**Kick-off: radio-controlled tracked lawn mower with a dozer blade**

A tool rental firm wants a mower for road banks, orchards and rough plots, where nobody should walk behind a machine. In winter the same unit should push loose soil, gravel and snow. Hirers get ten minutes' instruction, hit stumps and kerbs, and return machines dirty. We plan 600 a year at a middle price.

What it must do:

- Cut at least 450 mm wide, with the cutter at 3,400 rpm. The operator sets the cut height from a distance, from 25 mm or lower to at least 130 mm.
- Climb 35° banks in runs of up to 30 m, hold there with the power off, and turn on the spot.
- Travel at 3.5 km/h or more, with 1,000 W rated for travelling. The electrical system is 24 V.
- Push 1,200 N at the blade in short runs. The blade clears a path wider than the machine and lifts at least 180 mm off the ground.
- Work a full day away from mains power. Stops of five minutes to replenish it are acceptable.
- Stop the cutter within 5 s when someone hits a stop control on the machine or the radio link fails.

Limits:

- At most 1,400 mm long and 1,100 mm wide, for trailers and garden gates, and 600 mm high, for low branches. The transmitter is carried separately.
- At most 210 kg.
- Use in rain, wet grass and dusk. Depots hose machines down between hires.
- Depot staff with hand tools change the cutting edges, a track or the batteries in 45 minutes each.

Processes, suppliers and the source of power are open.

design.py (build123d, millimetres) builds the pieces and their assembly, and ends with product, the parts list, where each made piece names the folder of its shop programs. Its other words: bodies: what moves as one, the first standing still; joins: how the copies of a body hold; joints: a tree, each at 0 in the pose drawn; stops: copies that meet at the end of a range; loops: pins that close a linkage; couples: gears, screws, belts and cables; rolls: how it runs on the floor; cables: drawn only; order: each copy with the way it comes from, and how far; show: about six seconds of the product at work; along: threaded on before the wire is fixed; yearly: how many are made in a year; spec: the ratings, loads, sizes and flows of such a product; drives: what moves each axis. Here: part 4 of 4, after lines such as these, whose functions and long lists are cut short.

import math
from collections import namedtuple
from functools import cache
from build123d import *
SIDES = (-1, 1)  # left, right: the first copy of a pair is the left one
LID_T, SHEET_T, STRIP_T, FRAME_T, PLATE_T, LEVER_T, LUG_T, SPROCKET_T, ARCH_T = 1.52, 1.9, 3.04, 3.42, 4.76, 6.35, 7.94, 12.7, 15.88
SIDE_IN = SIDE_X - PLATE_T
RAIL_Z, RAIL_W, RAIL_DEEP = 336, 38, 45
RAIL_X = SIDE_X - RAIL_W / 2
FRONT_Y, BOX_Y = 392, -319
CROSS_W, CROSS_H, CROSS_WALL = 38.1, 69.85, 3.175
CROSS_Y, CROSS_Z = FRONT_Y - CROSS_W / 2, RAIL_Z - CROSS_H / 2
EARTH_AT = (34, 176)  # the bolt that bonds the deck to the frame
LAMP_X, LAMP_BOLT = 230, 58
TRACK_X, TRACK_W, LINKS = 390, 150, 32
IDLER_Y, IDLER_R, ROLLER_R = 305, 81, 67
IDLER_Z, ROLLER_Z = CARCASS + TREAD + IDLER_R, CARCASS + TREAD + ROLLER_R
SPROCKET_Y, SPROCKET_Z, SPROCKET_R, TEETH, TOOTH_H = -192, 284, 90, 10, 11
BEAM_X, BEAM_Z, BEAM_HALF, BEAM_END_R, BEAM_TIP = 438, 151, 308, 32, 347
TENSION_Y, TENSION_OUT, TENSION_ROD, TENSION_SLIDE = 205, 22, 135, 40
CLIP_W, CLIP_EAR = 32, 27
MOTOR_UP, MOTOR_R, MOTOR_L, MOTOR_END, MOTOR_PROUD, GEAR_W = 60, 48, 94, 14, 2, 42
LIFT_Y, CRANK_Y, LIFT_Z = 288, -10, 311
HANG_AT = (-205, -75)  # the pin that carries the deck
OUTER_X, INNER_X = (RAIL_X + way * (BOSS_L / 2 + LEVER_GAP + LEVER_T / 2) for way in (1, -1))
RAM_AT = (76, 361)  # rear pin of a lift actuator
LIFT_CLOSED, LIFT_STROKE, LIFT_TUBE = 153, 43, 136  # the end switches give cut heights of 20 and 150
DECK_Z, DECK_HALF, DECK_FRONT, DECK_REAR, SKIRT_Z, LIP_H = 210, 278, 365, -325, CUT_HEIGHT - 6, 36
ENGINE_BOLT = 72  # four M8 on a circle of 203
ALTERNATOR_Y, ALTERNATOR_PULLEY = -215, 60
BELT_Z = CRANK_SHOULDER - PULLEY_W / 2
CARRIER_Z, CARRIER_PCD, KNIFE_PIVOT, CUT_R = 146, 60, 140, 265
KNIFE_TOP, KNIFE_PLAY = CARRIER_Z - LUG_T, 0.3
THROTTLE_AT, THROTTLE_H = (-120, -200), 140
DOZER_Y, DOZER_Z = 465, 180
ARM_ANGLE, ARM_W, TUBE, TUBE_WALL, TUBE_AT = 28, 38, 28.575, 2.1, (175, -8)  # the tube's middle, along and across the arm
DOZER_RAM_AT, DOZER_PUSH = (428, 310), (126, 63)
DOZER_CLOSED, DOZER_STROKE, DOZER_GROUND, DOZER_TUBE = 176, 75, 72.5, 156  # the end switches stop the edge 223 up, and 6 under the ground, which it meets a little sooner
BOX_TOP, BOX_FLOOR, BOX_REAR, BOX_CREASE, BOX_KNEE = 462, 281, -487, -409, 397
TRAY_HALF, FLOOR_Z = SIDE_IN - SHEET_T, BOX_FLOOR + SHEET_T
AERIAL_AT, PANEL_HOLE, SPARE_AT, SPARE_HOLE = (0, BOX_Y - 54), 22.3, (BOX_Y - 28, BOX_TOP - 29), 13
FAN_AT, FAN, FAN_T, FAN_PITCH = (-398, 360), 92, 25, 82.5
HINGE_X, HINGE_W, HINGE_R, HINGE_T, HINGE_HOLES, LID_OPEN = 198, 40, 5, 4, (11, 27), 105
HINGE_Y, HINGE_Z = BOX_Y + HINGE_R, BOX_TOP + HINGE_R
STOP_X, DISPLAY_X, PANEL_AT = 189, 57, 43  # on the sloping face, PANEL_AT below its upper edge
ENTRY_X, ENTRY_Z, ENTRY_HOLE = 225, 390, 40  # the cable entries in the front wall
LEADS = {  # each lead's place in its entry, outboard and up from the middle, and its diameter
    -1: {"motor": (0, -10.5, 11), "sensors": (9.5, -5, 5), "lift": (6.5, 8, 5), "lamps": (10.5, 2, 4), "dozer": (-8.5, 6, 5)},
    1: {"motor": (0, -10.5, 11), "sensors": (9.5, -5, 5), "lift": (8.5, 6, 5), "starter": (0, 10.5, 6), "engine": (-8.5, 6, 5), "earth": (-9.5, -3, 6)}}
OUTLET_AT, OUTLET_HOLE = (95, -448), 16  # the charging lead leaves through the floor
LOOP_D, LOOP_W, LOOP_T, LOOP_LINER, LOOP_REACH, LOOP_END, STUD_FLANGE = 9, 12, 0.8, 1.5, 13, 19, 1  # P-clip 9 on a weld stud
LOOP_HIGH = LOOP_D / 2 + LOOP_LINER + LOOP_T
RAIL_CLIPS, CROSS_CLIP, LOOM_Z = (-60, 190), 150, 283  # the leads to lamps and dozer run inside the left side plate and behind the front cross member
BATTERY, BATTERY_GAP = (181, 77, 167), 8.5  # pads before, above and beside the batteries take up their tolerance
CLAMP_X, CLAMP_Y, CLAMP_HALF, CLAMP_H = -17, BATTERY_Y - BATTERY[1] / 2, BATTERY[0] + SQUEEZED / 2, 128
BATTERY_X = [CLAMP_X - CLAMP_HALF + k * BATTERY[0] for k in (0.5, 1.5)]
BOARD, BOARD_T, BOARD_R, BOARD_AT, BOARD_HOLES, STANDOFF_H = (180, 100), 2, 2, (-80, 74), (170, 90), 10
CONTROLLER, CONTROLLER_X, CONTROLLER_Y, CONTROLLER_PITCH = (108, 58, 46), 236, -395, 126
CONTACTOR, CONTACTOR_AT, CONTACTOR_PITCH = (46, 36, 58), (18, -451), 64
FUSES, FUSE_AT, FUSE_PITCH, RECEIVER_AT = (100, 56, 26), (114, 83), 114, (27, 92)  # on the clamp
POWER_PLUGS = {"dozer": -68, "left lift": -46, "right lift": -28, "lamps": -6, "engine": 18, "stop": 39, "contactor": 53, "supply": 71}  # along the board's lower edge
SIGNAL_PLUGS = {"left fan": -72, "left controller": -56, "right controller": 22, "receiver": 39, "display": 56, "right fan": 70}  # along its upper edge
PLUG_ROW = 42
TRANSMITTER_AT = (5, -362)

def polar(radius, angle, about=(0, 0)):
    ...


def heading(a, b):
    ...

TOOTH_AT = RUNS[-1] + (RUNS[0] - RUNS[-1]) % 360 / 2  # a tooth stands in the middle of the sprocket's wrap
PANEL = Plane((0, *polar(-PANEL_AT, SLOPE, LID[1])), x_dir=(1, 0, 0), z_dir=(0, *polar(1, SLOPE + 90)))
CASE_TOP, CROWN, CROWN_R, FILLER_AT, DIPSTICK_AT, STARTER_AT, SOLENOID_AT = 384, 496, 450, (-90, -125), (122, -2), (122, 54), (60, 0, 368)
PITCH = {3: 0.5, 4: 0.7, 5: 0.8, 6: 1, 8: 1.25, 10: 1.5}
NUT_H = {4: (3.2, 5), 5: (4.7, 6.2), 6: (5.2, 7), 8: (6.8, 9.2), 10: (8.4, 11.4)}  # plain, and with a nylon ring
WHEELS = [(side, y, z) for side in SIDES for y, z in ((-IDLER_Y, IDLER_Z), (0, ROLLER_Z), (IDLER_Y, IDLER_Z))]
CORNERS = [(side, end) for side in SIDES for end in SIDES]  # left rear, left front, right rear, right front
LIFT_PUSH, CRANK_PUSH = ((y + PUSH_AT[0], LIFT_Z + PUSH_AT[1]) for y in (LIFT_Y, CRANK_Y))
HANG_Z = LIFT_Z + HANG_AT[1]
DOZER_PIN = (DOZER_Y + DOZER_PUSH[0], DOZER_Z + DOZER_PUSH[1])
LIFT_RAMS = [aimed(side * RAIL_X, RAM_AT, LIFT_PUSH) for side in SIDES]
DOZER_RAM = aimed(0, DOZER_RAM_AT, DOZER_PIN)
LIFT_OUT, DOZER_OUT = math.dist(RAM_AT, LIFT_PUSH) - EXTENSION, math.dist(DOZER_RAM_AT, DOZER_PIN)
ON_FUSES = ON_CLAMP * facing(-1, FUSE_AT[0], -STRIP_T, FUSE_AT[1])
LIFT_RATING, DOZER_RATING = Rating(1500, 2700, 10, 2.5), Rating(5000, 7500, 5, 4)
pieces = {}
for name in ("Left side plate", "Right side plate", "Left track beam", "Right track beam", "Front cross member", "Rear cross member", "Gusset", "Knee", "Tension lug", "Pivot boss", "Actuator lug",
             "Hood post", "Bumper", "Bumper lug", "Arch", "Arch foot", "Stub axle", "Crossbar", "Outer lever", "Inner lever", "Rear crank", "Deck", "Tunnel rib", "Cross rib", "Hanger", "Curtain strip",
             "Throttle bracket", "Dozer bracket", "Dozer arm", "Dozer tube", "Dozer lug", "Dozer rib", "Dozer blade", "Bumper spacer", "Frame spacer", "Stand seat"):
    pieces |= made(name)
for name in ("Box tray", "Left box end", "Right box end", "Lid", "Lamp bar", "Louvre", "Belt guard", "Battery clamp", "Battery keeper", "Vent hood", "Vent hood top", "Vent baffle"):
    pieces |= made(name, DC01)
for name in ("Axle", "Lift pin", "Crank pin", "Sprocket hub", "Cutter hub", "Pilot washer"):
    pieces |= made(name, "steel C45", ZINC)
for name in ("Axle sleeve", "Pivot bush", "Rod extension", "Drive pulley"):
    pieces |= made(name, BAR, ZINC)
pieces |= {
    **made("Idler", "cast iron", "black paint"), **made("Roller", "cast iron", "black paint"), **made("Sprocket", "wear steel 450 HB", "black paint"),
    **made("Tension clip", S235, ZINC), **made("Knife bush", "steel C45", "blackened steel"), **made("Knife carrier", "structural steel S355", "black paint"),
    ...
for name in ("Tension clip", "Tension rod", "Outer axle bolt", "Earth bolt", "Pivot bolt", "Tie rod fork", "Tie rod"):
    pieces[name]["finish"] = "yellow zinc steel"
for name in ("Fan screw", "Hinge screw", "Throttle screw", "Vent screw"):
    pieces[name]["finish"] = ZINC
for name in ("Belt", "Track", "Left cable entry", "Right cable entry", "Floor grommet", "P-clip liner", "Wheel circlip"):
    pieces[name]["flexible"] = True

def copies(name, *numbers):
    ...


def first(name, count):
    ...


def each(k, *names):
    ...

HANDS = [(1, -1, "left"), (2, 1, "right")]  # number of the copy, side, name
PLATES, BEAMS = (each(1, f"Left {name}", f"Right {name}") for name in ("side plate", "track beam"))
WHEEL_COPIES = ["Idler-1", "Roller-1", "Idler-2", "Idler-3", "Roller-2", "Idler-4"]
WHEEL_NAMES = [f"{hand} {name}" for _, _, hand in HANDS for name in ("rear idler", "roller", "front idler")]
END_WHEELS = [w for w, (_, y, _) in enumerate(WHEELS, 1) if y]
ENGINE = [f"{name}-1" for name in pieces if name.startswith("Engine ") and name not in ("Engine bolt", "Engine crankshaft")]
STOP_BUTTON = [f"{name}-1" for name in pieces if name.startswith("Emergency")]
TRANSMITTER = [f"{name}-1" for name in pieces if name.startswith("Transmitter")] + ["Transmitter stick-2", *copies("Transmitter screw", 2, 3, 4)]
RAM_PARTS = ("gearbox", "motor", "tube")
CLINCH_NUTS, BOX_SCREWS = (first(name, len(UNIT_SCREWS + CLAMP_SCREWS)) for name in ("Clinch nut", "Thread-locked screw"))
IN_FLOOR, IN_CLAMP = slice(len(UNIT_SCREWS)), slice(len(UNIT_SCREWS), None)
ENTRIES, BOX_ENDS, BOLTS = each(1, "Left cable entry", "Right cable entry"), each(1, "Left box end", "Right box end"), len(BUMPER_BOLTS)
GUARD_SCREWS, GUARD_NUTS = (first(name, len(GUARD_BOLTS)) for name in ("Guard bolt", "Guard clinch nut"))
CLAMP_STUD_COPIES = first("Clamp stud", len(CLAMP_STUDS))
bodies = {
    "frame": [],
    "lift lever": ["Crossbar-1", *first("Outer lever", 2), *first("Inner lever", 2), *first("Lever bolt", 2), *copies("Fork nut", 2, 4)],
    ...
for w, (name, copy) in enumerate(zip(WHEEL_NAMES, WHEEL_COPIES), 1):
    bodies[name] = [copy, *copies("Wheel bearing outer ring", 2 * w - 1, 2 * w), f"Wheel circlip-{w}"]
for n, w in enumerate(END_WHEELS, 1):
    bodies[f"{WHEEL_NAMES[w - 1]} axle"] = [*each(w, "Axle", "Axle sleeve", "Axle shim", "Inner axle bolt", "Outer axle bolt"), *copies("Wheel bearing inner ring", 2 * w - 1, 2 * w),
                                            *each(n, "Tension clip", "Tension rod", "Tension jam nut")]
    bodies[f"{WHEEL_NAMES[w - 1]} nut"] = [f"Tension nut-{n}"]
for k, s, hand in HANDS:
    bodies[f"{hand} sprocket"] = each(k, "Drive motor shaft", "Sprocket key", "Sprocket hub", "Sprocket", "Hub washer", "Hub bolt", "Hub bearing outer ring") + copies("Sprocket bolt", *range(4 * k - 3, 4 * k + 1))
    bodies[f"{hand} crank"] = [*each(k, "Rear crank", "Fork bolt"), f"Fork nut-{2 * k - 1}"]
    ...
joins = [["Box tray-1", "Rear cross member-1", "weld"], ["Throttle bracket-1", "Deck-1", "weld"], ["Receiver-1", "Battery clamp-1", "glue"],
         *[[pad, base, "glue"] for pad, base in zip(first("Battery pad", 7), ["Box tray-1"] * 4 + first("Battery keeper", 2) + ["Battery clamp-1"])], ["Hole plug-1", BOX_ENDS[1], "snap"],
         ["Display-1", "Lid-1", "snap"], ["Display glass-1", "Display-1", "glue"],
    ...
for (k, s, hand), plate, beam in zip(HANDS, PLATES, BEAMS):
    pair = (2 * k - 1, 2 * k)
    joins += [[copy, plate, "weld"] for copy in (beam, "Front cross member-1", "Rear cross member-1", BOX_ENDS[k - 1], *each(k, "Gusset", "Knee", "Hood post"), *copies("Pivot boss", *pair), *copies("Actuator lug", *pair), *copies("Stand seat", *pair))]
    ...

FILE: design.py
def between_switches(closed, stroke, drawn):
    return [round(closed + out - drawn, 1) for out in (0, stroke)]


def hinge(name, on, at, axis=(1, 0, 0), moves=None, **more):
    return {"name": name, "type": "hinge", "on": on, "moves": moves or name, "at": list(at), "axis": list(axis), **more}


def ram(name, housing, moves, x, base, tip, travel):
    return [hinge(f"{housing} pivot", "frame", (x, *base), moves=housing),
            {"name": name, "type": "slide", "on": housing, "moves": moves, "at": [x, *base], "axis": [0, *polar(1, heading(base, tip))], "range": travel}]


def loop(a, b, *at):
    return {"between": [a, b], "at": list(at), "axis": [1, 0, 0]}


LIFT_TRAVEL, DOZER_TRAVEL = between_switches(LIFT_CLOSED, LIFT_STROKE, LIFT_OUT), between_switches(DOZER_CLOSED, DOZER_STROKE, DOZER_OUT)
joints = [
    hinge("deck lift", "frame", (0, LIFT_Y, LIFT_Z), (-1, 0, 0), "lift lever"),
    hinge("deck hanger", "lift lever", (0, LIFT_Y + HANG_AT[0], HANG_Z), moves="deck"),
    hinge("cutter", "deck", (0, 0, CARRIER_Z), (0, 0, -1)),
    # The alternator is clamped in its slots by two bolts; that setting is not a joint here
    hinge("alternator", "deck", (0, ALTERNATOR_Y, BELT_Z), (0, 0, -1), "alternator rotor"),
    hinge("dozer lift", "frame", (0, DOZER_Y, DOZER_Z), (-1, 0, 0), "dozer"),
    *ram("dozer stroke", "dozer actuator", "dozer rod", 0, DOZER_RAM_AT, DOZER_PIN, DOZER_TRAVEL),
    hinge("lid", "frame", (0, HINGE_Y, HINGE_Z), (-1, 0, 0), range=[0, LID_OPEN], holds_by=["Hinge fixed leaf-1", "Hinge moving leaf-1"]),
    # The transmitter lies on the shut lid and is taken off before that opens; its slide is given from the frame
    {"name": "transmitter", "type": "slide", "on": "frame", "moves": "transmitter", "at": [*TRANSMITTER_AT, BOX_TOP], "axis": [0, 0, 1], "range": [0, 300], "loose": True},
]
stops = [{"joint": "lid", "at": 0, "between": ["Lid-1", BOX_ENDS[0]]}, {"joint": "lid", "at": LID_OPEN, "between": ["Hinge moving leaf-1", "Hinge fixed leaf-1"]}]
# A nut against the lug sets the track's tension, and the axle's bolts then clamp it. With the nut run back, the idler slides in and the track comes off.
NUT_RUN = IDLER_Y - CLIP_EAR - NUT_H[10][0] - TENSION_Y - LUG_T / 2 - NUT_H[10][1]  # from the lug to the jam nut
for n, w in enumerate(END_WHEELS, 1):
    name, (s, end) = WHEEL_NAMES[w - 1], CORNERS[n - 1]
    joints += [{"name": f"{name} slide", "type": "slide", "on": "frame", "moves": f"{name} axle", "at": [s * TRACK_X, end * IDLER_Y, IDLER_Z], "axis": [0, end, 0], "range": [-TENSION_SLIDE, 0],
                "after": {f"{name} nut": 360 * TENSION_SLIDE / PITCH[10]}, "holds_by": [f"Inner axle bolt-{w}", PLATES[s > 0]]},
               {"name": f"{name} nut", "type": "screw", "on": f"{name} axle", "moves": f"{name} nut", "at": [s * (BEAM_X + TENSION_OUT), end * TENSION_Y, IDLER_Z], "axis": [0, end, 0],
                "pitch": PITCH[10], "range": [0, round(360 * NUT_RUN / PITCH[10])]}]
joints += [hinge(name, f"{name} axle" if y else "frame", (s * TRACK_X, y, z), (-1, 0, 0)) for name, (s, y, z) in zip(WHEEL_NAMES, WHEELS)]
loops = [loop("dozer rod", "dozer", 0, *DOZER_PIN)]
couples = [{"follows": "alternator", "drive": "cutter", "between": ["Alternator rotor-1", "Drive pulley-1"], "belt": "Belt-1"}]
drives = [{"joint": "cutter", "by": ["Engine crankcase-1", "Engine crankshaft-1"], "rated": 11, "peak": 13, "speed": 3400 * 6, "brake": True},  # brake and drag stop it in under 3 s
          {"joint": "dozer stroke", "by": ["Dozer actuator tube-1", "Dozer actuator rod-1"], "rated": DOZER_RATING.push, "peak": DOZER_RATING.push, "speed": DOZER_RATING.speed, "brake": True}]
for k, s, hand in HANDS:
    joints += [hinge(f"{hand} sprocket", "frame", (s * TRACK_X, SPROCKET_Y, SPROCKET_Z), (-1, 0, 0)), hinge(f"{hand} crank", "frame", (s * INNER_X, CRANK_Y, LIFT_Z)),
               hinge(f"{hand} tie rod", "lift lever", (s * INNER_X, *LIFT_PUSH)), hinge(f"{hand} knife", "cutter", (s * KNIFE_PIVOT, 0, KNIFE_TOP), (0, 0, 1)),
               *ram(f"{hand} lift stroke", f"{hand} lift actuator", f"{hand} lift rod", s * RAIL_X, RAM_AT, LIFT_PUSH, LIFT_TRAVEL)]
    loops += [loop(f"{hand} lift rod", "lift lever", s * RAIL_X, *LIFT_PUSH), loop(f"{hand} tie rod", f"{hand} crank", s * INNER_X, *CRANK_PUSH),
              loop(f"{hand} crank", "deck", s * INNER_X, CRANK_Y + HANG_AT[0], HANG_Z)]
    couples += [{"follows": WHEEL_NAMES[w], "drive": f"{hand} sprocket", "between": [WHEEL_COPIES[w], f"Sprocket-{k}"], "belt": f"Track-{k}"} for w in range(3 * k - 3, 3 * k)]
    drives += [{"joint": f"{hand} sprocket", "by": each(k, "Drive motor gear case", "Drive motor shaft"), "rated": 40, "peak": 100, "speed": 667, "brake": True},
               {"joint": f"{hand} lift stroke", "by": each(k, "Lift actuator tube", "Lift actuator rod"), "rated": LIFT_RATING.push, "peak": LIFT_RATING.push, "speed": LIFT_RATING.speed, "brake": True}]

ABOVE, BELOW, AHEAD, BEHIND = (0, 0, 1), (0, 0, -1), (0, 1, 0), (0, -1, 0)


def put(what, way=None, travel=60, **more):
    step = {"put": [what] if isinstance(what, str) else list(what), **more}
    return step | {"from": list(way), "travel": travel} if way else step


def built(name, steps, way=None, travel=60, **more):
    """A group that is built aside, and then put in."""
    return [{"group": name, "steps": steps}, put("@" + name, way, travel, **more)]


def both(steps):
    """The steps for the left side, then for the right; steps takes the copy's number, the pair's numbers, and the outboard and inboard ways."""
    return [step for k, s, _ in HANDS for step in steps(k, (2 * k - 1, 2 * k), (s, 0, 0), (-s, 0, 0))]


def wheel_steps(w):
    out = (WHEELS[w - 1][0], 0, 0)
    back = (-out[0], 0, 0)
    bearings = [put(each(n, "Wheel bearing inner ring", "Wheel bearing outer ring"), out) for n in (2 * w - 1, 2 * w)]
    steps = built(WHEEL_NAMES[w - 1] + " unit", [put(WHEEL_COPIES[w - 1]), *bearings, put(f"Wheel circlip-{w}", out), put(f"Axle-{w}", back, 120), put(f"Axle sleeve-{w}", out)], BELOW, 200)
    steps += [put(f"Inner axle bolt-{w}", back), put(f"Axle shim-{w}", BELOW)]
    if end := WHEELS[w - 1][1] / IDLER_Y:
        n = int(WHEEL_COPIES[w - 1][-1])
        steps += built(f"tensioner {n}", [put(f"Tension clip-{n}"), *[put(f"Tension {part}-{n}", (0, -end, 0), TENSION_ROD) for part in ("rod", "jam nut", "nut")]], (0, end, 0), 130)
    return steps + [put(f"Outer axle bolt-{w}", out)]


def drive_steps(k, pair, out, back):
    fours, threes = range(4 * k - 3, 4 * k + 1), range(3 * k - 2, 3 * k + 1)
    return [put([f"Drive motor {part}-{k}" for part in ("gear case", "can", "brake", "end cover", "shaft")], out, 260),
            put(copies("Motor bolt", *fours[:2]), path=[[45 * v for v in back], [0, 0, -300]]),  # up past the stand's seat; these are left slack until the arch has lined the gearmotor up
            put(f"Sprocket key-{k}", (0, *polar(1, TOOTH_AT)), 30),
            *built(f"sprocket unit {k}", [put(f"Sprocket hub-{k}"), put(f"Sprocket-{k}", out), put(copies("Sprocket bolt", *fours), out)], out, 140),
            put(f"Hub washer-{k}", out), put(f"Hub bolt-{k}", out), put(each(k, "Hub bearing inner ring", "Hub bearing outer ring"), out),
            *built(f"arch weldment {k}", [put(f"Arch foot-{k}"), put(f"Arch-{k}", ABOVE), put(f"Stub axle-{k}", back)], out, 80),
            put(copies("Arch bolt", *threes), ABOVE, 30), put(copies("Arch nut", *threes), BELOW, 16), put(copies("Motor bolt", *fours[2:]), back, 30)]


def linkage_steps(k, pair, out, back):
    rear, front = pair
    return [put(f"Lift pin-{k}", out, 70), put(f"Rear crank-{k}", back), put(f"Crank pin-{k}", out, 70), put(copies("Pin clip", *pair), AHEAD, 30),
            *built(f"tie rod unit {k}", [put(f"Tie rod-{k}"), put(f"Tie rod nut-{rear}", BEHIND), put(f"Tie rod nut-{front}", AHEAD), put(f"Tie rod fork-{rear}", BEHIND), put(f"Tie rod fork-{front}", AHEAD)],
                   path=[[0, 0, 25], [0, -40, 0], [0, 0, 150]]),
            put(f"Fork bolt-{k}", out), put(f"Fork nut-{rear}", back), put(f"Lever bolt-{k}", out, 90), put(f"Fork nut-{front}", back)]


def actuator_steps(k, pair, out, back):
    return [*built(f"lift actuator unit {k}", [put([f"Lift actuator {part}-{k}" for part in (*RAM_PARTS, "rod")]), put(f"Rod extension-{k}", (0, *polar(1, heading(RAM_AT, LIFT_PUSH)))),
                                               put(f"Extension bolt-{k}", back, 70), put(f"Extension nut-{k}", out)], ABOVE, 150),
            put(f"Actuator bolt-{k}", back, 100), put(f"Actuator nut-{k}", out)]


def rib_steps(k, pair, out, back):
    return built(f"tunnel rib unit {k}", [put(f"Tunnel rib-{k}"), put(GUARD_NUTS[4 * k - 4:4 * k], ABOVE, 20)], BELOW, 120)


def pivot_steps(n, bush_way, opening):
    """The bolt is brought in from the side that is open, and pushed through against its bush."""
    return [put(f"Pivot bush-{n}", bush_way, 20), put(f"Pivot bolt-{n}", path=[[-36 * v for v in bush_way], [300 * v for v in opening]]), put(f"Pivot nut-{n}", bush_way, 18)]


UP_SLOPE, ALONG_ARM = tuple(PANEL.z_dir), (0, *polar(1, ARM_ANGLE))
order = [
    *built("frame weldment", [
        put("Front cross member-1"), put(first("Frame spacer", BOLTS), AHEAD), put(PLATES[0], (-1, 0, 0)), put("Rear cross member-1", (1, 0, 0)), put(PLATES[1], (1, 0, 0)),
        *built("box weldment", [put("Box tray-1"), *both(lambda k, pair, out, back: [put(BOX_ENDS[k - 1], out)])], BEHIND, 100),
        *both(lambda k, pair, out, back: [put(BEAMS[k - 1], out), put([f"Gusset-{k}", *copies("Tension lug", *pair), *copies("Pivot boss", *pair)], out),
                                                 put(copies("Stand seat", *pair), back)]),
        put(first("Actuator lug", 4) + first("Hood post", 4), ABOVE), put(first("Knee", 2), BELOW, 30),
        put(copies("Clip stud", 1, 2), (1, 0, 0), 20), put(copies("Clip stud", 3, 4), BEHIND, 20)]),
    *[put(what, way, 20) for n, way in enumerate([(1, 0, 0)] * 2 + [BEHIND] * 2, 1) for what in (each(n, "P-clip band", "P-clip liner"), f"Clip nut-{n}")], put(first("Rivet nut", 4), ABOVE, 30),
    *both(lambda k, pair, out, back: [put(f"Earth bolt-{k}", out), put(f"Earth nut-{k}", back)]),
    put(CLINCH_NUTS[IN_FLOOR], BELOW, 15), put(first("Hinge clinch nut", 4), BEHIND, 30),
    *both(lambda k, pair, out, back: [put(copies("Vent clinch nut", *pair), back, 15)]),
    *both(lambda k, pair, out, back: [put(f"Dozer bracket-{k}", AHEAD, 120), put(copies("Bracket bolt", *pair), out, 30), put(copies("Bracket nut", *pair), back, 30)]),
    *[step for w in range(1, 7) for step in wheel_steps(w)],
    *both(drive_steps),
    *both(actuator_steps),
    *built("lift lever weldment", [put("Crossbar-1"), *both(lambda k, pair, out, back: [put(f"Inner lever-{k}", out, 90), put(f"Outer lever-{k}", out)])], ABOVE, 200),
    *both(linkage_steps),
    *[put(copy, in_place="wound") for copy in first("Track", 2)],  # each is endless, and is levered on while its idlers are slid in
    *built("deck unit", [
        *built("deck weldment", [put("Deck-1"), put([*first("Hanger", 4), *first("Cross rib", 2), "Throttle bracket-1"], ABOVE), *both(rib_steps)]),
        put(ENGINE + ["Engine crankshaft-1"], ABOVE, 200), put(["Alternator-1", "Alternator rotor-1"], path=[[0, -4, 0], [0, 0, 200]]),
        put("Crankshaft key-1", (1, 0, 0), 20), put("Drive pulley-1", BELOW), put("Belt-1", in_place="wound"),  # it is endless, and is rolled on while the alternator is slid in
        put(first("Engine bolt", 6), BELOW), put(first("Belt guard", 2), BELOW, 120), put(GUARD_SCREWS, BELOW),
        *built("cutter unit", [put("Knife carrier-1"), put("Cutter hub-1", ABOVE), put("Pilot washer-1", BELOW), put(first("Carrier bolt", 3), BELOW), put(first("Knife", 2), BELOW), put(first("Knife bush", 2), BELOW),
                               put(first("Knife bolt", 2), BELOW), put(first("Knife nut", 2), ABOVE)], BELOW, 90),
        put("Cutter bolt-1", BELOW), put("Throttle-1", (-1, 0, 0)), put(first("Throttle screw", 2), (1, 0, 0), 20),
        *[put(what, AHEAD) for what in ("Curtain-1", "Curtain strip-1", first("Curtain bolt", 4))], put(first("Curtain nut", 4), BEHIND, 20)], BELOW, 500),
    *both(lambda k, pair, out, back: pivot_steps(pair[0], out, BEHIND) + pivot_steps(pair[1], out, ABOVE)),
    *built("bumper weldment", [put("Bumper-1"), put(first("Bumper lug", 2) + first("Bumper spacer", BOLTS), AHEAD)], AHEAD, 120),
    put(first("Bumper bolt", BOLTS), AHEAD, 80), put(first("Bumper nut", BOLTS), BEHIND, 20),
    put(["Left lamp-1", "Lamp lens-1"], ABOVE), put(["Right lamp-1", "Lamp lens-2"], ABOVE), put(copies("Lamp bolt", 3, 4), ABOVE),
    *built("lamp bar unit", [*built("lamp bar weldment", [put("Lamp bar-1"), put(first("Louvre", 2), AHEAD)]), put(first("Lamp buffer", 2), BELOW)], ABOVE, 120), put(copies("Lamp bolt", 1, 2), ABOVE),
    put([f"Dozer actuator {part}-1" for part in (*RAM_PARTS, "rod")], AHEAD, 100), put("Dozer pin bolt-1", (-1, 0, 0)), put("Dozer pin nut-1", (1, 0, 0)),
    *built("dozer weldment", [put("Dozer tube-1"), *both(lambda k, pair, out, back: [put(f"Dozer rib-{n}", out, 450) for n in ((3, 2, 1), (4, 5, 6))[k - 1]]),
                              put(first("Dozer arm", 2) + first("Dozer lug", 2), [-v for v in ALONG_ARM]), put("Dozer blade-1", ALONG_ARM)], AHEAD, 100),
    *both(lambda k, pair, out, back: pivot_steps(4 + k, back, BELOW)),
    put("Dozer pin bolt-2", (-1, 0, 0), 56), put("Dozer pin nut-2", (1, 0, 0), 25),
    *both(lambda k, pair, out, back: [put(each(k, "Fan frame", "Fan rotor"), ABOVE, 150), put(copies("Fan screw", *range(4 * k - 3, 4 * k + 1)), out, 40), put(copies("Fan nut", *range(4 * k - 3, 4 * k + 1)), back, 15)]),
    *both(lambda k, pair, out, back: built(f"vent hood unit {k}", [put(f"Vent hood-{k}"), put(f"Vent hood top-{k}", ABOVE), put(f"Vent baffle-{k}", BELOW)], out, 150)
          + [put(copies("Vent screw", *pair), out, 40)]),
    put(ENTRIES, BEHIND, 20), put("Floor grommet-1", ABOVE, 20), put("Hole plug-1", (1, 0, 0), 20), put(first("Motor controller", 2) + ["Contactor-1"], ABOVE, 200), put(BOX_SCREWS[IN_FLOOR], ABOVE, 20),
    *built("battery clamp unit", [put("Battery clamp-1"), put(first("Standoff", 4) + CLAMP_STUD_COPIES, AHEAD, 15), put(CLINCH_NUTS[IN_CLAMP], ABOVE, 15), put("Battery pad-7", (-1, 0, 0)),
                                  put(["Control board-1", "Receiver-1", "Fuse holder-1"], BEHIND, 100), put(first("Board screw", 4) + copies("Clamp nut", 5, 6), BEHIND, 20)], path=[[0, 0, 4], [0, 10, 0], [0, 0, 200]]),
    put(BOX_SCREWS[IN_CLAMP], BELOW, 20), put(first("Battery pad", 4), BEHIND, 30), put("Battery-1", ABOVE, 200), put("Battery-2", ABOVE, 200),
    *both(lambda k, pair, out, back: built(f"keeper unit {k}", [put(f"Battery keeper-{k}"), put(f"Battery pad-{4 + k}", BELOW, 30)], ABOVE, 200)), put(first("Clamp nut", 4), BEHIND, 20),
    *built("lid unit", [put("Lid-1"), *[put(each(k, "Hinge fixed leaf", "Hinge moving leaf"), ABOVE) for k in (1, 2)], put(copies("Hinge screw", 5, 6, 7, 8), ABOVE),
                        put(first("Hinge nut", 4), BELOW, 20), put(STOP_BUTTON[:2], UP_SLOPE), *[put(copy, [-v for v in UP_SLOPE], 25) for copy in STOP_BUTTON[2:]],
                        put(["Display-1", "Display glass-1"], UP_SLOPE), put("Aerial-1", ABOVE), put("Aerial nut-1", BELOW, 20)], ABOVE, 200),
    put(first("Hinge screw", 4), AHEAD, 50),
    put(TRANSMITTER, ABOVE, 100),
]

# Supply rails
#   24 V: two 12 V 20 Ah blocks in series, by leads of 16 mm2 (8 across) to the fuse holder, from which each branch has its own fuse.
#   Charge, 28 V, 35 A, fuse 50 A: the alternator stays on the batteries whatever else opens; its strap, the crankcase and the engine's earth lead of 10 mm2 (6 across) are its return.
#   Traction, 24 V, 2 x 25 A (2 x 35 A at the dozer's full push, 2 x 60 A for seconds), fuse 100 A: 16 mm2 through the 150 A contactor to a controller for each motor,
#     which also reads its Hall sensors and lifts its brake; 3 x 6 mm2 (11 across) to the motor.
#   Work, 24 V, 10 A, fuse 20 A: the board's 15 A fuse and its relays: dozer actuator 4 A, lift actuators 2 x 2.5 A, lamps 2 x 0.5 A. A stalled actuator cuts itself out.
#   Run, 24 V, 1.2 A, through the board's 2 A fuse and the stop button, which is also the main switch: contactor coil, relay coils, the engine's brake solenoid, fans, display and the 5 V converter.
#     When it opens, the contactor drops, the tracks' brakes close and the actuators are shorted.
#     The engine runs only while its solenoid has current: the stop button, a lost radio link or a broken lead lets the flywheel brake close, which also earths the magneto.
#   5 V, 0.2 A: microcontroller and receiver.
#   12 V, 60 A for seconds, fuse 60 A: from the first block by 10 mm2 to the starter's solenoid, and back by the engine's earth lead.
RED, BLACK = "red rubber", "black rubber"


def cable(d, finish, bend=3.2, **legs):
    """A cable along corners, which it takes at a radius of bend diameters; from the leg on one body to the next it hangs free."""
    through = []
    for body, corners in legs.items():
        line = [Vector(p) for p in corners]
        ways = [(b - a).normalized() for a, b in zip(line, line[1:])]
        points = [(line[0], ways[0])]
        for p, a, b in zip(line[1:], ways, ways[1:]):
            back = bend * d * math.tan(math.radians(a.get_angle(b) / 2))
            points += [(p - a * back, a), (p + b * back, b)]
        through += [[body.replace("_", " "), [round(v, 1) for v in p], [round(v, 3) for v in way]] for p, way in points + [(line[-1], ways[-1])]]
    return {"d": d, "finish": finish, "through": through}


def from_board(plug, lane, pin=0):
    """Out of a plug on the control board, and rearward to its lane."""
    u, v, high = (POWER_PLUGS[plug], -PLUG_ROW, 12) if plug in POWER_PLUGS else (SIGNAL_PLUGS[plug], PLUG_ROW, 7)
    x, z = CLAMP_X + BOARD_AT[0] + u + pin, FLOOR_Z + BOARD_AT[1] + v
    return [(x, CLAMP_Y - STANDOFF_H - BOARD_T - high, z), (x, lane, z)]


def out_of_box(side, lead, lane, reach=-300):
    """From a lane in the box through its hole in the cable entry."""
    out, up, _ = LEADS[side][lead]
    return [(side * (ENTRY_X + out), y, ENTRY_Z + up) for y in (lane, reach)]


def off_controller(side, lead, y, reach=-300):
    up, on = out_of_box(side, lead, y, reach)
    return [(up[0], y, CONTROLLER_TOP), up, on]


def on_panel(x, v, *depths):
    return [tuple(PANEL.from_local_coords((x, v, -depth))) for depth in depths]


def on_ram(at, *points):
    return [tuple((at * Pos(p)).position) for p in points]


def sided(side, *points):
    return [(side * x, y, z) for x, y, z in points]


def under_rail(x, up):
    """Under the left motor, and forward through the clips on the side plate."""
    return sided(-1, (x, -272, LOOM_Z + up), (x, -108, LOOM_Z + up), (LOOM_X, -82, LOOM_Z + up), (LOOM_X, 335, LOOM_Z + up))


POST_Z, POST_ROW = FLOOR_Z + BATTERY[2] - 13, CLAMP_Y + 12  # the batteries' terminals
MINUS_X, MIDDLE_X, LINK_X, PLUS_X = (x + side * (BATTERY[0] / 2 - 12) for x in BATTERY_X for side in SIDES)
CONTROLLER_TOP, CONTROLLER_IN = FLOOR_Z + CONTROLLER[2], CONTROLLER_X - CONTROLLER[1] / 2
STUD_X, STUD_IN, STUD_OUT, STUD_Z = CONTACTOR_AT[0], CONTACTOR_AT[1] + 10, CONTACTOR_AT[1] - 10, FLOOR_Z + CONTACTOR[2] + 7
(FUSE_LEFT, FUSE_FACE, FUSE_LOW), (FUSE_RIGHT, _, FUSE_TOP) = (tuple((ON_FUSES * Pos(k * FUSES[0] / 2, k * FUSES[1] / 2, FUSES[2])).position) for k in SIDES)
LOOM_X, LOOM_Y = SIDE_IN - STUD_FLANGE - LOOP_HIGH, FRONT_Y - CROSS_W - STUD_FLANGE - LOOP_HIGH
MOTOR_Z, LAMP_BACK = SPROCKET_Z + MOTOR_UP, CROSS_Y - 22
cables = [
    cable(8, BLACK, frame=[(MIDDLE_X + 6, POST_ROW, POST_Z), (LINK_X - 6, POST_ROW, POST_Z)]),  # series link
    cable(8, RED, frame=[(PLUS_X, POST_ROW - 6, POST_Z), (PLUS_X - 8, -428, POST_Z), (FUSE_RIGHT - 10, -428, FUSE_TOP)]),  # plus to the fuses
    cable(8, RED, frame=[(FUSE_LEFT, -428, STUD_Z), (STUD_X + 3, STUD_IN, STUD_Z)]),  # traction fuse to contactor
    cable(8, RED, frame=[(STUD_X + 3, STUD_OUT, STUD_Z), (60, -468, STUD_Z), (150, -462, 298), (CONTROLLER_IN, -436, 298)]),  # contactor to the controllers
    cable(8, RED, frame=[(STUD_X - 3, STUD_OUT, STUD_Z), (-15, -478, STUD_Z), (-110, -478, 318), (-168, -462, 298), (-CONTROLLER_IN, -436, 298)]),
    cable(8, BLACK, frame=[(MINUS_X - 6, POST_ROW, POST_Z), (-256, -380, POST_Z), (-256, -380, CONTROLLER_TOP)]),  # minus to the controllers
    cable(8, BLACK, frame=[(-CONTROLLER_IN, -420, 296), (CONTROLLER_IN, -420, 296)]),
    cable(4, RED, frame=[*from_board("supply", -444, 3.8), (-18, -444, 362), (10, -432, 368), (FUSE_LEFT, -430, 368)]),  # the board's supply
    cable(4, BLACK, frame=[*from_board("supply", -448, -3.8), (-55, -444, 291), (-CONTROLLER_IN, -428, 289)]),
    cable(4, BLACK, frame=[*from_board("contactor", -460), (STUD_X - CONTACTOR[0] / 2, -460, 315)]),
    cable(3, BLACK, frame=[*from_board("receiver", -438), (-30, -438, 382), (0, -438, 380), (0, CLAMP_Y - STRIP_T - 14, 380)]),
    cable(6, RED, frame=[(MIDDLE_X, POST_ROW - 6, POST_Z), (MIDDLE_X + 4, -424, POST_Z - 4), (22, -434, 386), (FUSE_LEFT, -430, 386)]),  # 12 V to the starter fuse
    # Each lead to the lid lies in a loop that lets it open.
    cable(3, BLACK, bend=6, frame=[(16, -417, FLOOR_Z + RECEIVER_AT[1] + 24), (16, -414, 452), (-62, -408, 455), (-62, -330, 455), (-26, -330, 455)],
          lid=[(AERIAL_AT[0], AERIAL_AT[1] + 17, 455), (AERIAL_AT[0], AERIAL_AT[1] + 11, 455)]),  # aerial, coaxial
    cable(4, BLACK, frame=[*from_board("stop", -468), (0, -476, 372), (120, -476, 372), (178, -452, 372), (178, -452, 318), (186, -424, 318), (186, -432, 372)],
          lid=on_panel(STOP_X, -26, 36) + on_panel(STOP_X, -10, 36)),
    cable(3, BLACK, frame=[*from_board("display", -446), (-48, -434, 426), (-68, -425, 431), (-130, -425, 431), (-130, -417, 449), (-60, -417, 449)], lid=on_panel(DISPLAY_X - 40, 0, 10) + on_panel(DISPLAY_X - 27.8, 0, 10)),
    cable(3, BLACK, frame=[*from_board("left fan", -436), (-255, -436, 422), (-288, -425, 428), (-288, -415, FAN_AT[1] + FAN / 2)]),

    cable(3, BLACK, frame=[*from_board("right fan", -466), (120, -466, 404), (230, -466, 404), (288, -430, 425), (288, -415, FAN_AT[1] + FAN / 2)]),
    cable(4, BLACK, frame=[*from_board("left controller", -442), (-250, -442, 365), (-250, -442, CONTROLLER_TOP)]),
    cable(4, BLACK, frame=[*from_board("right controller", -458), (0, -458, 396), (200, -458, 396), (252, -450, 370), (252, -450, CONTROLLER_TOP)]),
    cable(4, BLACK, frame=[*from_board("lamps", -466), *out_of_box(-1, "lamps", -466, -280), *under_rail(287, 2.5), (-LAMP_X - 20, 332, LOOM_Z + 2.5), (-LAMP_X - 20, 332, 372), (-LAMP_X - 20, LAMP_BACK, 372)]),
    cable(4, BLACK, frame=[point for side in SIDES for point in sided(side, (LAMP_X - 20, LAMP_BACK, 372), (LAMP_X - 20, 334, 372), (LAMP_X - 20, 334, LOOM_Z + 2.5), (175, LOOM_Y, LOOM_Z + 2.5))[::-side]]),
    cable(5, BLACK, frame=[*from_board("dozer", -450), *out_of_box(-1, "dozer", -450, -272), *under_rail(278, -2), (-200, LOOM_Y, LOOM_Z - 2), (-80, LOOM_Y, LOOM_Z - 2), (-20, 337, LOOM_Z - 2), (-20, 337, 345), (-20, 360, 385)],
          dozer_actuator=on_ram(DOZER_RAM, (0, 27, 78), (0, 27, 64.5))),
    # Each lead to the deck lies in a bow that lets it down to the lowest cut.
    cable(6, RED, frame=[(70, FUSE_FACE, 384), (70, -456, 384), (160, -456, 384), (ENTRY_X, -440, 378), *out_of_box(1, "starter", -418)],
          deck=[(160, -272, 412), (95, -250, 400), (110, -195, 345), (182, -140, 330), (170, STARTER_AT[1], 330), (STARTER_AT[0] + 27, STARTER_AT[1], 330)]),
    cable(5, BLACK, frame=[*from_board("engine", -454), (-10, -464, 362), (150, -464, 362), *out_of_box(1, "engine", -452)],
          deck=[(160, -276, 398), (90, -256, 386), (108, -197, 332), (178, -142, 316), (166, 20, 316), (STARTER_AT[0] + 22, STARTER_AT[1] - 16, 316)]),  # the solenoids of starter and brake
    cable(3, BLACK, deck=[(STARTER_AT[0] - 27, STARTER_AT[1], 350), (SOLENOID_AT[0], STARTER_AT[1], SOLENOID_AT[2]), (SOLENOID_AT[0], SOLENOID_AT[1] + 20, SOLENOID_AT[2])]),
    cable(8, BLACK, frame=[(OUTLET_AT[0], FUSE_FACE + 5, FUSE_LOW), (*OUTLET_AT, 308), (*OUTLET_AT, 246), (235, -445, 238), (235, -385, 220)],
          deck=[(150, -322, 230), (80, -275, 250), (74, -262, 372), (24, -191, 372), (24, -191, DECK_Z + 126)]),  # charge
    cable(6, BLACK, deck=[(-64, ALTERNATOR_Y, 263), (-100, ALTERNATOR_Y, 263), (-90, -125, 263), (-55, -72, 263)]),  # the alternator's strap
    cable(6, BLACK, frame=[*off_controller(1, "earth", -372, -285), (198, -272, 370)],
          deck=[(180, -260, 300), (175, -255, 258), (110, -245, 258), (110, -195, 258), (170, -185, 258), (170, -135, 258), (100, -100, 258), (64, -64, 258)]),
    cable(5, BLACK, deck=[(THROTTLE_AT[0] - 10, THROTTLE_AT[1] + 30, 325), (THROTTLE_AT[0] - 10, -150, 318), (-150, -100, 312), (-146, -20, 312), (-146, 23, 312)]),  # throttle
]
for (k, s, hand), at in zip(HANDS, LIFT_RAMS):
    inside = [*from_board("left lift", -458), *out_of_box(s, "lift", -458, -160)] if s < 0 else [*from_board("right lift", -458), (-112, -472, 386), (170, -468, 390), *out_of_box(s, "lift", -466, -160)]
    cables += [
        cable(11, BLACK, frame=[*off_controller(s, "motor", -400, -290), *sided(s, (232, -268, MOTOR_Z), (232, SPROCKET_Y - MOTOR_R, MOTOR_Z))]),
        cable(5, BLACK, frame=[*off_controller(s, "sensors", -432, -280), *sided(s, (240, -255, 380), (240, SPROCKET_Y - 35, MOTOR_Z + 33))]),  # Hall sensors and brake
        cable(5, BLACK, frame=[*inside, *sided(s, (240, -140, 398), (RAIL_X, -60, RAIL_Z + 3), (RAIL_X, 20, RAIL_Z + 3), (RAIL_X, 25, 390))], **{f"{hand}_lift_actuator": on_ram(at, (0, 6, 52), (0, 16, 47))}),
        cable(4, BLACK, frame=sided(s, (SIDE_IN - 4, EARTH_AT[0], EARTH_AT[1] + 5), (SIDE_IN - 8, EARTH_AT[0], 250)), deck=sided(s, (160, -40, DECK_Z + 12), (ENGINE_BOLT + 13, -ENGINE_BOLT - 4, DECK_Z + 12)))]  # earth strap

product = {
    "name": "Remote controlled tracked lawn mower with dozer blade",
    "yearly": 600,
    "pieces": pieces, "bodies": bodies, "joins": joins, "joints": joints, "stops": stops, "loops": loops, "couples": couples, "drives": drives, "cables": cables, "order": order,
    "rolls": {"along": [0, 1, 0], "wheels": [["left rear idler", "Idler-1"], ["right rear idler", "Idler-3"]], "driven_by": "left rear idler"},
    "show": [{"move": {"left lift stroke": LIFT_TRAVEL[0], "right lift stroke": LIFT_TRAVEL[0], "cutter": 720}, "seconds": 1.5},
             {"move": {"left sprocket": 360, "right sprocket": 360, "cutter": 2160}, "seconds": 2, "steady": True},
             {"move": {"left lift stroke": LIFT_TRAVEL[1], "right lift stroke": LIFT_TRAVEL[1], "dozer stroke": DOZER_GROUND}, "seconds": 1.5},
             {"move": {"left sprocket": 540, "right sprocket": 540}, "seconds": 1}],
    "spec": {"grams": 185000, "size": [1250, 1000, None], "volts": 24, "watts": 1000, "use": "vehicle, outdoor", "rpm": 3400,
             "loads": [{"on": "Dozer blade-1", "newtons": 1200, "way": [0, -1, 0]}]},  # the push at which the tracks slip
}
